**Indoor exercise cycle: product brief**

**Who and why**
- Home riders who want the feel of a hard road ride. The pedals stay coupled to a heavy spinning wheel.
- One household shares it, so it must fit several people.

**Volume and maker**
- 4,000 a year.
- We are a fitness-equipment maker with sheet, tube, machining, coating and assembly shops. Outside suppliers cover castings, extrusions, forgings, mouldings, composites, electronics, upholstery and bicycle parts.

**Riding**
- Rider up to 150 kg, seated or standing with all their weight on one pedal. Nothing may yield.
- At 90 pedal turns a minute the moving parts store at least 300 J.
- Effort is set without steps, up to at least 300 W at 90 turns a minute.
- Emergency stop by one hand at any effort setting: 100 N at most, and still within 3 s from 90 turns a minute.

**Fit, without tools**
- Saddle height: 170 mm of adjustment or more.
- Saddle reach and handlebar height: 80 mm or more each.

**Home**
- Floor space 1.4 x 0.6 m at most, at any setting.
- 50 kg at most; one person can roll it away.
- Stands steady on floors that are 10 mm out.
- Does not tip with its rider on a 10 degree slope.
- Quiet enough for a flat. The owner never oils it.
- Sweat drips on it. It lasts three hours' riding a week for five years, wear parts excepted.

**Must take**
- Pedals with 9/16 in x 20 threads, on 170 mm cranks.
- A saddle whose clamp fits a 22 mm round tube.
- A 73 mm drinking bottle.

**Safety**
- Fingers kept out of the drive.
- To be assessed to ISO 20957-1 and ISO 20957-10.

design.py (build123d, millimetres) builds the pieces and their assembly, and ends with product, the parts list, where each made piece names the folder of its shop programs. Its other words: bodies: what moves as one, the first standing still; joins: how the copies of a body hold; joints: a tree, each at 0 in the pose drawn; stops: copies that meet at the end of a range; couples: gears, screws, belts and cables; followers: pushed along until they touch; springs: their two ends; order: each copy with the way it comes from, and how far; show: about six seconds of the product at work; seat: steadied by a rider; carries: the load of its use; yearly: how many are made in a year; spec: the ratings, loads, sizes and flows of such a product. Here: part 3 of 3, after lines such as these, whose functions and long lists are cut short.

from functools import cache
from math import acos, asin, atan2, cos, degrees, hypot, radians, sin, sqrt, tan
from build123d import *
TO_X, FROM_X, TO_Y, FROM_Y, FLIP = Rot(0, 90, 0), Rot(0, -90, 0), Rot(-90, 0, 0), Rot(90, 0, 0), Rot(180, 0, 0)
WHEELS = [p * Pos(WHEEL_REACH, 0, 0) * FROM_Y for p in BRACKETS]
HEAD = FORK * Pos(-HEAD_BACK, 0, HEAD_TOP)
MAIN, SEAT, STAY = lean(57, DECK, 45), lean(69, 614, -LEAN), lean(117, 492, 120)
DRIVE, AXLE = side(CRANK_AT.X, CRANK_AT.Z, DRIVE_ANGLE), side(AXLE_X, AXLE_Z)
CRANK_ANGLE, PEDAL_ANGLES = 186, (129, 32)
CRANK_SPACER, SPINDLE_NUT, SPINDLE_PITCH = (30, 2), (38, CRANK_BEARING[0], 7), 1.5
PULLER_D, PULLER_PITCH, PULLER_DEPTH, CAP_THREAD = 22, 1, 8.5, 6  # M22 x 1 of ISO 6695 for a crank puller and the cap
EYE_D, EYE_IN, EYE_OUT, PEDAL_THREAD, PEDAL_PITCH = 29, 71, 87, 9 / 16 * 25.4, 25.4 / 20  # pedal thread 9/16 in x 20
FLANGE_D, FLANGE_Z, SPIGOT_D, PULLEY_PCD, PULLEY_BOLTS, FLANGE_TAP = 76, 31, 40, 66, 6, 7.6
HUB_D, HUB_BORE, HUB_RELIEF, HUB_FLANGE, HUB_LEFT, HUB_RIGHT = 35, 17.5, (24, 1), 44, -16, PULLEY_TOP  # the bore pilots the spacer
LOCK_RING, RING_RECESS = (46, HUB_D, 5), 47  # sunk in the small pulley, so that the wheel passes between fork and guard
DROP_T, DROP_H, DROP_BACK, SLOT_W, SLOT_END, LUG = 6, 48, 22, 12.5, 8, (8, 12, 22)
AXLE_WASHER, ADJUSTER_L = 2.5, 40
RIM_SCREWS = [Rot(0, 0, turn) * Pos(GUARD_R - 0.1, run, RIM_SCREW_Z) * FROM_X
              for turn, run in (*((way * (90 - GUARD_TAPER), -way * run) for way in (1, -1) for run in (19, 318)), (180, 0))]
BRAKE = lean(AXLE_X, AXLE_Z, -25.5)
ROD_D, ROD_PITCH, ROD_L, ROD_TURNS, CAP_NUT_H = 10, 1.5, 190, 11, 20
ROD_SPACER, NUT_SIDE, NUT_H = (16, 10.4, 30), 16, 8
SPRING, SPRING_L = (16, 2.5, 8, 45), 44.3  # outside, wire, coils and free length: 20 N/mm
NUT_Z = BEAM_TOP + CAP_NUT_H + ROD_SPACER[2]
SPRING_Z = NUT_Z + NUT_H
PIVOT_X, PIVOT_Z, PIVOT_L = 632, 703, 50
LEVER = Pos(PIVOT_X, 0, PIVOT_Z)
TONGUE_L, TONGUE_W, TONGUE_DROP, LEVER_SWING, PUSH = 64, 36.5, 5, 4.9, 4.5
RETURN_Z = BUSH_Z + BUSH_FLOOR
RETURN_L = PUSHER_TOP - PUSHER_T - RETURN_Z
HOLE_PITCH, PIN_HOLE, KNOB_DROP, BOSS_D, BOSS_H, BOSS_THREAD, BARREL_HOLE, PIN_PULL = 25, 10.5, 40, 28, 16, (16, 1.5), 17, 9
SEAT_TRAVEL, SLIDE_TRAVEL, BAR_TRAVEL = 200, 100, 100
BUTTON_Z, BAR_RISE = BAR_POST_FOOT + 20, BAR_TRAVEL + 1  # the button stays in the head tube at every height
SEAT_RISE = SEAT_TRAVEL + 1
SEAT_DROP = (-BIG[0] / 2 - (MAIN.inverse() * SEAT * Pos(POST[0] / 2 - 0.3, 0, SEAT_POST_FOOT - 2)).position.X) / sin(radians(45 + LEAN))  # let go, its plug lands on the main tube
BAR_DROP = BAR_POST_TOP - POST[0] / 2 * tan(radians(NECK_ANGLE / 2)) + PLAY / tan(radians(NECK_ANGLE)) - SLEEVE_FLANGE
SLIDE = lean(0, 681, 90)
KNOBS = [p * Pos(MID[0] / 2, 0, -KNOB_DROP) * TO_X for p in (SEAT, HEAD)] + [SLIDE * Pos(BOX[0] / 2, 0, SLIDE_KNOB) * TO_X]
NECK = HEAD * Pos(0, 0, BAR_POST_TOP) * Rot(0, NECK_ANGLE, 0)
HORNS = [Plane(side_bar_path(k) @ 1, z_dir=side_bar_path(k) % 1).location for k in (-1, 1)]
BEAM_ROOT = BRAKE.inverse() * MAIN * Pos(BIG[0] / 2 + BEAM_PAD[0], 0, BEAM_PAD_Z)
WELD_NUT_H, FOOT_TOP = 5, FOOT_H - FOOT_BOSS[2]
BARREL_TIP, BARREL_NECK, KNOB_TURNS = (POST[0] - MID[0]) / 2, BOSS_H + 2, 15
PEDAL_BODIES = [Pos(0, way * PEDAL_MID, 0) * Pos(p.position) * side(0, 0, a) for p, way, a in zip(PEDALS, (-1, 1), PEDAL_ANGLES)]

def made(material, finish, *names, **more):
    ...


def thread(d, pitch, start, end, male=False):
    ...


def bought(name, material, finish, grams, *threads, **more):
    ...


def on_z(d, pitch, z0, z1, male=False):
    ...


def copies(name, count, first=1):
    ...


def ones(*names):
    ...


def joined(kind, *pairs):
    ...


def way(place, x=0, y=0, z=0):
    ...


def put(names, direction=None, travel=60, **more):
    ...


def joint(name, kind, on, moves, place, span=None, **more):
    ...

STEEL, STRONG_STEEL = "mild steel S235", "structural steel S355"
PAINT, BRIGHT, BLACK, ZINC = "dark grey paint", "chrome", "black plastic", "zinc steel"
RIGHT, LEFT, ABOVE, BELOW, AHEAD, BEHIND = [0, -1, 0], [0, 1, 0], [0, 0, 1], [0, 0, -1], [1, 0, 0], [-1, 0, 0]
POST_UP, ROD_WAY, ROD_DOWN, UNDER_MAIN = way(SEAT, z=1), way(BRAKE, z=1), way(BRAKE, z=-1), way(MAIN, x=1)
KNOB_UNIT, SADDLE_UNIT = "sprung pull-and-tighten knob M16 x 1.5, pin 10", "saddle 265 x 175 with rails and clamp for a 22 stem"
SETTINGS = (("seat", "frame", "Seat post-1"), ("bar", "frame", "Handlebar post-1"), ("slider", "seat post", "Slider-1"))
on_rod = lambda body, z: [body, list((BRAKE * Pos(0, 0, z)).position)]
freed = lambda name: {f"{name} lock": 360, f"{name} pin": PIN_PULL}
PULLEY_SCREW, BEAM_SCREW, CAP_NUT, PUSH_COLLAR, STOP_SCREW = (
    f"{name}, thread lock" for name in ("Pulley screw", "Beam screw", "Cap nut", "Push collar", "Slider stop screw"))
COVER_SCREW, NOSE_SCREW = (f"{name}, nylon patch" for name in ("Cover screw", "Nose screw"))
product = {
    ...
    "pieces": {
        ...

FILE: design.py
        **made("steel DC01", PAINT, "Crown shield"),
        **made(STEEL, PAINT, "Adjuster lug", threads=[thread(6, 1, [-LUG[0] / 2, 0, 0], [LUG[0] / 2, 0, 0])]),
        **made(STEEL, BRIGHT, "Seat post", "Post head", "Slider boss", "Handlebar post", "Handlebar neck", "Neck cap", "Right bar", "Left bar",
               "Front bow", "Inner bow"),
        **made(STRONG_STEEL, BRIGHT, "Slider", "Saddle stem"),
        **made(STRONG_STEEL, "red paint", "Emergency lever"),
        **made("alloy steel 42CrMo4", "blackened steel", "Crank spindle"),  # from bar that is hardened and tempered to 34 HRC
        **made("alloy steel 42CrMo4", "black paint", "Right crank", "Left crank"),
        **made("steel C45", ZINC, "Crank flange", "Axle"),
        **made("free-cutting steel 11SMnPb30", ZINC, "Hub", "Small pulley"),
        **made("free-cutting steel 11SMnPb30", ZINC, PUSH_COLLAR, folder="push_collar"),
        **made(STEEL, ZINC, "Hub spacer", "Right spacer", "Left spacer", "Crank spacer", "Wheel bush"),
        **made("cast iron", BRIGHT, "Flywheel"),
        **made("aluminium A380", "aluminium", "Large pulley"),
        **made("ABS", "#b8261d plastic", "Outer guard", "Axle cover"),
        **made("PA6-GF30", "#b8261d plastic", "Tension knob", "Knob lid"),  # polyamide bears the collar's clamp and its thread lock
        **made("ABS", BLACK, "Inner guard", "Flywheel cover"),
        **made("PP", BLACK, "Post sleeve", "Slider sleeve"),
        **made("PA6-GF30", BLACK, "Brake shoe"),
        **made("felt", "grey felt", "Brake felt"),  # pressed wool, 0.26 g/cm3: about 250 N at a squeeze of 2 mm
        **made("spring steel", "blackened steel", "Brake spring", "Return spring"),
        **made("spring steel", "blackened steel", "Brake beam", flexible=True),

        **{name: {"bought": size} for size, names in {
            "ISO4762 M8x45": ["Wheel bolt"], "ISO4762 M6x12": [STOP_SCREW], "ISO10642 M5x16": ["Shoe screw"], "ISO4017 M10x190": ["Tension rod"],
            "ISO7380 M6x10": [PULLEY_SCREW], "ISO7380 M5x10": [NOSE_SCREW], "ISO4017 M5x6": [BEAM_SCREW], "ISO7380 M4x10": [COVER_SCREW],
            "DIN1587 M10": [CAP_NUT], "ISO4032 M6": ["Adjuster nut"], "ISO7040 M8": ["Wheel locknut"], "ISO7040 M5": ["Shoe locknut", "Lever locknut"],
            "ISO7089 M8": ["Wheel washer", "Base washer"], "ISO7089 M12": ["Axle washer"], "TAPPING 4.2x9.5": ["Inner guard screw"],
            "TAPPING 4.2x13": ["Cage screw"], "TAPPING 3.5x9.5": ["Axle cover screw"], "TAPPING 2.9x9.5": ["Guard screw"],
            "BEARING 6005": ["Crank bearing outer", "Crank bearing inner"], "BEARING 6001": ["Hub bearing outer", "Hub bearing inner"],
        }.items() for name in names},
        "Head weld nut": bought("hexagon weld nut M6, DIN 929", STEEL, BRIGHT, 3, on_z(6, 1, 0, WELD_NUT_H)),
        "Carriage bolt": bought("carriage bolt M8 x 55, DIN 603, class 4.6, zinc plated", ZINC, ZINC, 25, on_z(8, 1.25, -55, -33, True)),
        "Adjuster bolt": bought("socket cap screw M6 x 40, threaded to the head, 8.8, zinc plated", ZINC, ZINC, 10, on_z(6, 1, -ADJUSTER_L, 0, True)),
        "Lever pivot": bought("shoulder screw 6 x 50, M5, 12.9", "alloy steel", "blackened steel", 15, on_z(5, 0.8, -PIVOT_L - 9.5, -PIVOT_L, True)),
        "Base nut": bought("flange nut M8, smooth, class 8, zinc plated, DIN 6923, with locking patch", ZINC, ZINC, 8, on_z(8, 1.25, 0, 8)),
        "Axle nut": bought("flange nut M12, smooth, class 8, zinc plated, DIN 6923, with locking patch", ZINC, ZINC, 22,
                           on_z(12, 1.75, 0, 12)),  # tightened to 25 N m
        "Crank bolt": bought("hex flange crank bolt M8 x 1 x 16, flange 20, class 10.9, with locking patch", ZINC, ZINC, 15, on_z(8, 1, -16, 0, True)),
        "Crank cap": bought("slotted crank dust cap M22 x 1", "PP", BLACK, 2, on_z(PULLER_D, PULLER_PITCH, -CAP_THREAD, 0, True)),
        "Lock ring": bought("slotted lock ring M35 x 1, 46 x 5, with locking patch", ZINC, ZINC, 26, on_z(HUB_D, 1, 0, LOCK_RING[2])),
        "Spindle nut": bought("slotted lock nut KM5, M25 x 1.5, DIN 981, with locking patch", ZINC, ZINC, 28,
                              on_z(SPINDLE_NUT[1], SPINDLE_PITCH, 0, SPINDLE_NUT[2])),
        "Shell circlip": bought("bore circlip DIN 472 47 x 1.75, groove 49.5 x 1.85", "spring steel", "blackened spring steel", 6.5, flexible=True),
        "Key": bought("parallel key DIN6885 A 6 x 6 x 32, steel C45", "steel C45", "bright steel", 8.68),
        "Lever washer": bought("shim ring 6 x 12 x 1, steel, DIN 988", "steel strip, cold rolled", "steel", 0.67),
        **{name: bought("round spacer M10 x 30, bore 10.4, outside 16, nylon", "PA6", "white plastic", 4) for name in ("Upper spacer", "Lower spacer")},
        "Square nut": bought("square nut M10, DIN 557, zinc plated", ZINC, ZINC, 11, on_z(ROD_D, ROD_PITCH, 0, NUT_H)),
        "Belt": bought("ribbed belt 6PK1460", "rubber", "black rubber", 150),  # stretched 0.45%, to 950 N a run: it carries 200 N m on the cranks
        "Levelling foot": bought("levelling foot M8 x 25, hard rubber base 50, 150 kg", "rubber", "black rubber", 55,
                                 on_z(8, 1.25, FOOT_TOP, FOOT_TOP + 25, True)),
        "Transport wheel": bought("polyurethane wheel 70 x 24, plain bore 12, 60 kg", "polyurethane on PA6", BLACK, 80),
        "Post plug": bought("ribbed end plug for flat oval tube 70 x 30", "LDPE", BLACK, 6),
        "Slider plug": bought("ribbed end plug for tube 50 x 22", "LDPE", BLACK, 4),
        "Bar plug": bought("ribbed end plug for round tube 28, heat-stabilised nylon", "PA6", BLACK, 3),  # it bears the dip's cure at 180 C
        "Stop button": bought("tube snap button 8 mm, double, flat heads, for 30 mm tube", "spring steel", ZINC, 9, flexible=True),
        "Grip": bought("PVC plastisol for dip coating, 2 mm, 65 Shore A", "soft PVC", "black rubber", 440),
        "Knob barrel": bought(KNOB_UNIT, ZINC, ZINC, 35, on_z(*BOSS_THREAD, BARREL_TIP, BARREL_NECK, True)),
        "Knob pin": bought(KNOB_UNIT, "steel pin with a pa6 knob", BLACK, 55),
        "Saddle": bought(SADDLE_UNIT, "vinyl on a PP shell", BLACK, 450),
        "Saddle clamp": bought(SADDLE_UNIT, ZINC, ZINC, 300),
        "Bottle cage": bought("bottle cage for 73 mm bottles, holes at 64", "PP", BLACK, 70),
        **{f"{hand} {part}": bought(f"pedal 9/16 in x 20, {hand.lower()}-hand thread, with strap", *rest)
           for hand in ("Right", "Left") for part, *rest in (
               ("pedal spindle", "hardened steel", ZINC, 120, on_z(PEDAL_THREAD, PEDAL_PITCH, -13, 0, True)),
               ("pedal", "aluminium", "aluminium", 270), ("pedal strap", "PA6", BLACK, 15))},
    },
    "bodies": {
        "frame": [],
        "cranks": [*ones("Crank spindle", "Crank spacer", "Spindle nut", "Crank flange", "Large pulley", "Right crank", "Left crank"),
                   *ones("Right pedal spindle", "Left pedal spindle"), *copies("Crank bearing inner", 2), *copies(PULLEY_SCREW, PULLEY_BOLTS),
                   *copies("Crank bolt", 2), *copies("Crank cap", 2)],
        "right pedal": ones("Right pedal", "Right pedal strap"),
        "left pedal": ones("Left pedal", "Left pedal strap"),
        "flywheel": [*ones("Flywheel", "Hub", "Key", "Small pulley", "Lock ring"), *copies("Flywheel cover", 2), *copies(COVER_SCREW, 6),
                     *copies("Hub bearing outer", 2)],
        "lever": ones("Emergency lever"),
        "plunger": ones("Lower spacer"),
        "brake nut": ones("Square nut"),
        "spring seat": ones("Upper spacer"),
        "tension rod": ones("Tension rod", CAP_NUT, PUSH_COLLAR, "Tension knob", "Knob lid"),
        "brake pad": [*ones("Brake beam", "Brake shoe", "Brake felt"), *copies("Shoe screw", 2), *copies("Shoe locknut", 2)],
        "seat post": [*ones("Seat post", "Stop button-2", "Post plug", "Post head", "Slider boss", "Head weld nut", STOP_SCREW), *copies("Slider sleeve", 2)],
        "saddle": ones("Slider", "Slider plug", "Saddle stem", "Saddle clamp", "Saddle"),
        "handlebar": [*ones("Handlebar post", "Handlebar neck", "Right bar", "Left bar", "Front bow", "Inner bow"), *copies("Neck cap", 2),
                      *copies("Bar plug", 2), *ones("Grip", "Stop button")],
        **{f"{name} {part}": [f"Knob {part}-{k}"] for k, (name, _, _) in enumerate(SETTINGS, 1) for part in ("barrel", "pin")},
        **{f"wheel {k}": [f"Transport wheel-{k}"] for k in (1, 2)},
    },
    "joins": [
        *joined("weld",  # MIG, in jigs
                ("Tie tube", "Foot plate-1"), ("Tie tube", "Foot plate-2"), ("Main tube", "Foot plate-1"), ("Main tube", "Tie tube"),
                ("Main tube", "Head tube"), ("Main tube", "Seat stay"), ("Seat stay", "Seat tube"), ("Bearing shell", "Main tube"),
                ("Brake guide", "Main tube"), ("Guide bush", "Brake guide"), ("Beam pad", "Main tube"),
                ("Post boss-1", "Seat tube"), ("Post boss-2", "Head tube"), ("Guard post", "Right fork leg"),
                *(pair for k, leg in ((1, "Right fork leg"), (2, "Left fork leg")) for pair in (
                    (leg, "Head tube"), (leg, "Foot plate-2"), (leg, "Crown shield"), (leg, f"Axle plate-{k}"), (f"Adjuster lug-{k}", f"Axle plate-{k}"),
                    (f"Wheel bracket-{k}", "Stabilizer-2"), (f"Neck cap-{k}", "Handlebar neck"))),
                *((f"{part}-{k}", f"Stabilizer-{(k + 1) // 2}") for part in ("End plate", "Bolt sleeve", "Foot boss") for k in range(1, 5)),
                ("Seat post", "Post head"), ("Slider boss", "Post head"), ("Head weld nut", "Post head"), ("Saddle stem", "Slider"),
                ("Handlebar neck", "Handlebar post"), ("Right bar", "Left bar"),
                *((bar, other) for bar in ("Right bar", "Left bar") for other in ("Handlebar neck", "Neck cap-1", "Neck cap-2", "Front bow", "Inner bow"))),
        *joined("press", *(pair for k in (1, 2) for pair in ((f"Crank bearing outer-{k}", "Bearing shell"), (f"Hub bearing outer-{k}", "Hub"))),
                *((name, "Crank spindle") for name in ("Crank bearing inner", "Right crank", "Left crank", "Crank flange")),
                ("Bar plug-1", "Right bar"), ("Bar plug-2", "Left bar"), ("Post plug", "Seat post"), ("Slider plug", "Slider")),
        *joined("snap", ("Shell circlip-1", "Bearing shell"), ("Shell circlip-2", "Bearing shell"), ("Stop button", "Handlebar post"),
                ("Stop button-2", "Seat post"),
                *((f"Post sleeve-{k}", "Seat tube" if k < 3 else "Head tube") for k in range(1, 5))),
        *joined("glue", ("Brake felt", "Brake shoe"), ("Knob lid", "Tension knob")),  # two-part epoxy
        *joined("clamp", ("Saddle clamp", "Saddle stem")),
    ],
    "joints": [
        joint("crank", "hinge", "frame", "cranks", DRIVE * FLIP),
        joint("flywheel", "hinge", "frame", "flywheel", AXLE * FLIP),
        *(joint(f"{hand} pedal", "hinge", "cranks", f"{hand} pedal", p * FLIP, holds_by="hand")  # they swing freely, and the foot holds them
          for hand, p in zip(("right", "left"), PEDAL_BODIES)),
        *(joint(f"wheel {k}", "hinge", "frame", f"wheel {k}", p) for k, p in enumerate(WHEELS, 1)),
        # The knob draws the nut up against the brake spring, which then pushes the rod down; the lever pushes the rod directly, at any setting
        # Lever and rod end where new felt is squeezed hard; for worn felt and a tightened belt they have 12.5 mm, until the collar meets the bush
        joint("lever", "hinge", "frame", "lever", LEVER * FROM_Y, [0, LEVER_SWING], holds_by="hand"),
        joint("push", "slide", "frame", "plunger", BRAKE * Pos(0, 0, NUT_Z) * FLIP, [0, PUSH]),
        joint("tension", "hinge", "plunger", "tension rod", BRAKE * Pos(0, 0, NUT_Z) * FLIP, [0, 360 * ROD_TURNS]),
        joint("nut", "slide", "plunger", "brake nut", BRAKE * Pos(0, 0, NUT_Z), [0, ROD_PITCH * ROD_TURNS]),
        joint("spring seat", "slide", "brake nut", "spring seat", BRAKE * Pos(0, 0, SPRING_Z + SPRING_L), [-17, 0.5]),  # it rides on the spring
        joint("pad", "hinge", "frame", "brake pad", BRAKE * BEAM_ROOT * TO_Y, [-3, 5], flexes="Brake beam-1"),
        *(j for k, (name, on, _) in enumerate(SETTINGS) for j in (
            joint(f"{name} lock", "screw", on, f"{name} barrel", KNOBS[k], [0, 360 * KNOB_TURNS], pitch=BOSS_THREAD[1], comes_out=True),
            joint(f"{name} pin", "slide", f"{name} barrel", f"{name} pin", KNOBS[k], [0, PIN_PULL], holds_by=[f"Knob pin-{k + 1}", f"Knob barrel-{k + 1}"]))),
        joint("seat height", "slide", "frame", "seat post", SEAT, [-SEAT_DROP, SEAT_RISE], after=freed("seat"), holds_by=ones("Knob pin-1", "Seat post")),
        joint("bar height", "slide", "frame", "handlebar", HEAD, [-BAR_DROP, BAR_RISE], after=freed("bar"), holds_by=ones("Knob pin-2", "Handlebar post")),
        joint("seat reach", "slide", "seat post", "saddle", SLIDE, [0, SLIDE_TRAVEL], after=freed("slider"), holds_by=ones("Knob pin-3", "Slider")),
    ],
    "stops": [*({"joint": "seat reach", "at": at, "between": ones("Slider", STOP_SCREW)} for at in (0, SLIDE_TRAVEL)),
              {"joint": "bar height", "at": -BAR_DROP, "between": ones("Handlebar neck", "Post sleeve-3")},
              {"joint": "bar height", "at": BAR_RISE, "between": ones("Stop button", "Post sleeve-3")},
              {"joint": "seat height", "at": -SEAT_DROP, "between": ones("Post plug", "Main tube")},
              {"joint": "seat height", "at": SEAT_RISE, "between": ones("Stop button-2", "Post sleeve-1")},
              {"joint": "tension", "at": 0, "between": ones("Square nut", "Lower spacer")}],
    "couples": [{"follows": "flywheel", "drive": "crank", "between": ones("Small pulley", "Large pulley"), "belt": "Belt-1"},
                {"follows": "nut", "drive": "tension", "ratio": ROD_PITCH / 360, "between": ones("Square nut", "Tension rod")}],
    "followers": [{"joint": "push", "between": ones(PUSH_COLLAR, "Emergency lever"), "toward": -1},
                  {"joint": "spring seat", "between": ones("Upper spacer", "Guide bush"), "toward": 1},
                  {"joint": "pad", "between": ones("Brake beam", CAP_NUT), "toward": -1}],
    "springs": [{"copy": "Brake spring-1", "from": on_rod("brake nut", SPRING_Z), "to": on_rod("spring seat", SPRING_Z + SPRING_L)},
                {"copy": "Return spring-1", "from": on_rod("frame", RETURN_Z), "to": on_rod("tension rod", RETURN_Z + RETURN_L)}],
    "order": [
        # The frame and the stabilizers; each weldment is coated before anything is fitted to it
        put("Main tube"), put("Bearing shell", RIGHT, 80),
        {"group": "guide", "steps": [put("Brake guide"), put("Guide bush", ROD_WAY)]}, put("@guide", ROD_WAY, 160), put("Beam pad", UNDER_MAIN),
        {"group": "sill", "steps": [put("Tie tube"), put("Foot plate-1", BEHIND), put("Foot plate-2", AHEAD)]}, put("@sill", BELOW),
        put("Head tube", way(HEAD, x=1)), put("Post boss-2", way(HEAD, x=1)),
        put("Seat stay", way(MAIN, x=-1)), put("Seat tube", way(SEAT, x=-1)), put("Post boss-1", way(SEAT, x=1)),
        {"group": "right leg", "steps": [put("Right fork leg"), put("Guard post", LEFT), put("Axle plate-1", BEHIND), put("Adjuster lug-1", BEHIND)]},
        {"group": "left leg", "steps": [put("Left fork leg"), put("Axle plate-2", BEHIND), put("Adjuster lug-2", BEHIND)]},
        put("@right leg", RIGHT, 100), put("@left leg", LEFT, 100), put("Crown shield", way(HEAD, x=1)),
        {"group": "rear stabilizer", "steps": [
            put("Stabilizer-1"), put("End plate-1", RIGHT), put("End plate-2", LEFT), put(copies("Bolt sleeve", 2), ABOVE),
            put(copies("Foot boss", 2), BELOW), put(copies("Levelling foot", 2), BELOW)]},
        {"group": "front stabilizer", "steps": [
            put("Stabilizer-2"), put("End plate-3", RIGHT), put("End plate-4", LEFT), put(copies("Bolt sleeve", 2, 3), ABOVE),
            put(copies("Foot boss", 2, 3), BELOW), put(copies("Wheel bracket", 2), AHEAD), put(copies("Levelling foot", 2, 3), BELOW),
            *(step for k in (1, 2) for step in (
                {"group": f"wheel {k}", "steps": [put(f"Transport wheel-{k}"), put(f"Wheel bush-{k}", RIGHT)]}, put(f"@wheel {k}", AHEAD))),
            put(["Wheel washer-1", "Wheel washer-3"], RIGHT), put(copies("Wheel bolt", 2), RIGHT),
            put(["Wheel washer-2", "Wheel washer-4"], LEFT), put(copies("Wheel locknut", 2), LEFT)]},
        put("@rear stabilizer", BELOW), put("@front stabilizer", BELOW),
        put(copies("Carriage bolt", 4), BELOW), put(copies("Base washer", 4), ABOVE, 15), put(copies("Base nut", 4), ABOVE, 15),
        put("Shell circlip-1", RIGHT), put("Shell circlip-2", LEFT), put(["Crank bearing outer-1", "Crank bearing inner-1"], RIGHT),
        # The brake
        put("Return spring", ROD_WAY), put(PUSH_COLLAR, ROD_WAY), put("Emergency lever", ROD_WAY),
        put(copies("Lever washer", 2), way(MAIN, x=1, z=1), 25), put("Lever pivot", RIGHT), put("Lever locknut", LEFT),
        {"group": "tension knob", "steps": [put("Tension knob"), put("Tension rod", ROD_WAY, 220), put("Knob lid", ROD_WAY)]},
        put("@tension knob", ROD_WAY, 200),  # the rod is screwed down through the collar
        # The stack comes in between the fork legs and goes up the guide's open foot, while the flywheel's room is still empty
        *(put(name, path=[way(BRAKE, z=-140), [0, 100, 0]]) for name in ("Upper spacer", "Brake spring", "Square nut", "Lower spacer", CAP_NUT)),
        {"group": "brake pad", "steps": [
            put("Brake shoe"), put(copies("Shoe screw", 2), ROD_DOWN), put("Brake beam", ROD_WAY), put(copies("Shoe locknut", 2), ROD_WAY),
            put("Brake felt", ROD_DOWN)]},
        put("@brake pad", UNDER_MAIN), put(copies(BEAM_SCREW, 2), UNDER_MAIN),
        # The drive
        put("Inner guard", path=[way(DRIVE, x=-13), way(DRIVE, z=6), way(DRIVE, x=-100), way(DRIVE, z=80)]),
        put(copies("Inner guard screw", 2), RIGHT), put(NOSE_SCREW, LEFT, 20),
        {"group": "flywheel", "steps": [
            put("Hub"), put(["Hub bearing outer-1", "Hub bearing inner-1"], RIGHT), put("Hub spacer", LEFT),  # the next bearing is pressed by both rings
            put(["Hub bearing outer-2", "Hub bearing inner-2"], LEFT), put("Key", AHEAD), put("Flywheel", RIGHT, 80),
            put("Flywheel cover-1", RIGHT), put("Flywheel cover-2", LEFT), put(copies(COVER_SCREW, 3), RIGHT), put(copies(COVER_SCREW, 3, 4), LEFT),
            put("Small pulley", RIGHT), put("Lock ring", RIGHT)]},
        put("@flywheel", path=[[0, 30, 0], [400, 0, 0]]),
        {"group": "spindle", "steps": [
            put("Crank spindle"), put("Crank flange", RIGHT), put("Large pulley", LEFT, 120), put(copies(PULLEY_SCREW, PULLEY_BOLTS), LEFT)]},
        put("@spindle", RIGHT, 100),  # a tube through the shell's open left end backs the right inner ring
        put("Crank spacer", LEFT), put(["Crank bearing outer-2", "Crank bearing inner-2"], LEFT), put("Spindle nut", LEFT),
        put("Belt", in_place="wound"),  # the closed belt is looped over both pulleys before the axle goes in
        put("Right spacer", path=[[0, 0, -90], [0, -100, 0]]), put("Left spacer", path=[[0, 0, -90], [0, 100, 0]]), put(copies("Axle washer", 2, 3), BELOW),
        put("Axle", LEFT, 200), put("Axle washer-1", RIGHT), put("Axle washer-2", LEFT), put("Axle nut-1", RIGHT), put("Axle nut-2", LEFT),
        put("Outer guard", RIGHT, 100), *(put(f"Guard screw-{k}", way(DRIVE * p, z=-1), 20) for k, p in enumerate(RIM_SCREWS, 1)),
        put("Axle cover", way(DRIVE, x=-1), 80), put(copies("Axle cover screw", 2), RIGHT),
        # The adjusters stretch the belt; only then are the axle nuts drawn tight
        *(step for k in (1, 2) for step in (
            {"group": f"adjuster {k}", "steps": [put(f"Adjuster bolt-{k}"), put(f"Adjuster nut-{k}", AHEAD)]}, put(f"@adjuster {k}", BEHIND, 30))),
        *(step for k, hand, out in ((1, "Right", RIGHT), (2, "Left", LEFT)) for step in (
            put(f"{hand} crank", out), put(f"Crank bolt-{k}", out), put(f"Crank cap-{k}", out),
            put([f"{hand} pedal spindle", f"{hand} pedal", f"{hand} pedal strap"], out))),
        put("Bottle cage", way(MAIN, x=-1)), put(copies("Cage screw", 2), way(MAIN, x=-1), 100),
        # Seat and handlebar
        put(copies("Post sleeve", 4), POST_UP, 130),
        {"group": "slider", "steps": [put("Slider"), put("Saddle stem", AHEAD), put("Slider plug", BEHIND)]},
        {"group": "seat post", "steps": [
            put("Post head"), put("Seat post", BELOW), put("Slider boss", BELOW), put("Head weld nut", LEFT),
            put("Stop button-2", way(SEAT, z=-1), 100), put("Post plug", way(SEAT, z=-1)),
            put("Slider sleeve-1", path=[[0, -1.6, 0], [150, 0, 0]]), put("Slider sleeve-2", path=[[0, 1.6, 0], [150, 0, 0]]),
            put("@slider", AHEAD, 260), put(STOP_SCREW, LEFT), put(["Knob barrel-3", "Knob pin-3"], BELOW)]},
        put("@seat post", POST_UP, 350), put(["Knob barrel-1", "Knob pin-1"], way(SEAT, x=1)),
        {"group": "handlebar", "steps": [
            {"group": "bars", "steps": [put("Right bar"), put("Front bow", LEFT), put("Left bar", LEFT)]},  # butt welded all round
            put("Handlebar post"), put("Handlebar neck", ABOVE), put("@bars", way(NECK, z=1)),
            put(copies("Neck cap", 2), way(NECK, z=1)), put("Inner bow", path=[[30, 0, 0], [0, 0, 100]]), put(copies("Bar plug", 2), way(HORNS[0], z=1)),
            put("Grip", in_place="poured"), put("Stop button", way(HEAD, z=-1))]},
        put("@handlebar", POST_UP, 240), put(["Knob barrel-2", "Knob pin-2"], way(HEAD, x=1)),
        put(["Saddle clamp", "Saddle"], ABOVE),
    ],
    "show": [
        {"move": {**freed("seat"), **freed("bar"), **freed("slider")}, "seconds": 0.5},
        {"move": {"seat height": 125, "bar height": 75, "seat reach": 50}, "seconds": 1},
        {"move": {key: 0 for name, _, _ in SETTINGS for key in freed(name)}, "seconds": 0.5},
        {"move": {"right pedal": PEDAL_ANGLES[0], "left pedal": PEDAL_ANGLES[1]}, "seconds": 0.4},
        {"move": {"crank": 720, "right pedal": PEDAL_ANGLES[0] - 720, "left pedal": PEDAL_ANGLES[1] - 720, "tension": 2160, "lever": 3.5}, "seconds": 3,
         "steady": True},
        {"move": {"tension": 0, "lever": 0}, "seconds": 0.5},
        {"move": {"lever": LEVER_SWING}, "seconds": 0.3},
        {"move": {"lever": 0}, "seconds": 0.3},
    ],
    "carries": [{"on": ["Saddle-1"], "newtons": 1500}],
    "seat": "Saddle-1",

    "spec": {
        "size": [1190, 500, 1055],
        "grams": 48200,
        "loads": [*({"on": f"{hand} {part}-1", "newtons": newtons} for part, newtons in (("pedal", 1500), ("bar", 500)) for hand in ("Right", "Left")),
                  {"joint": "crank", "newton_metres": 170}, {"joint": "lever", "newtons": 200}],
        "work": [{"drive": "lever", "by": "hand", "out": "push", "travel": 4, "newtons": 250}],
    },
}
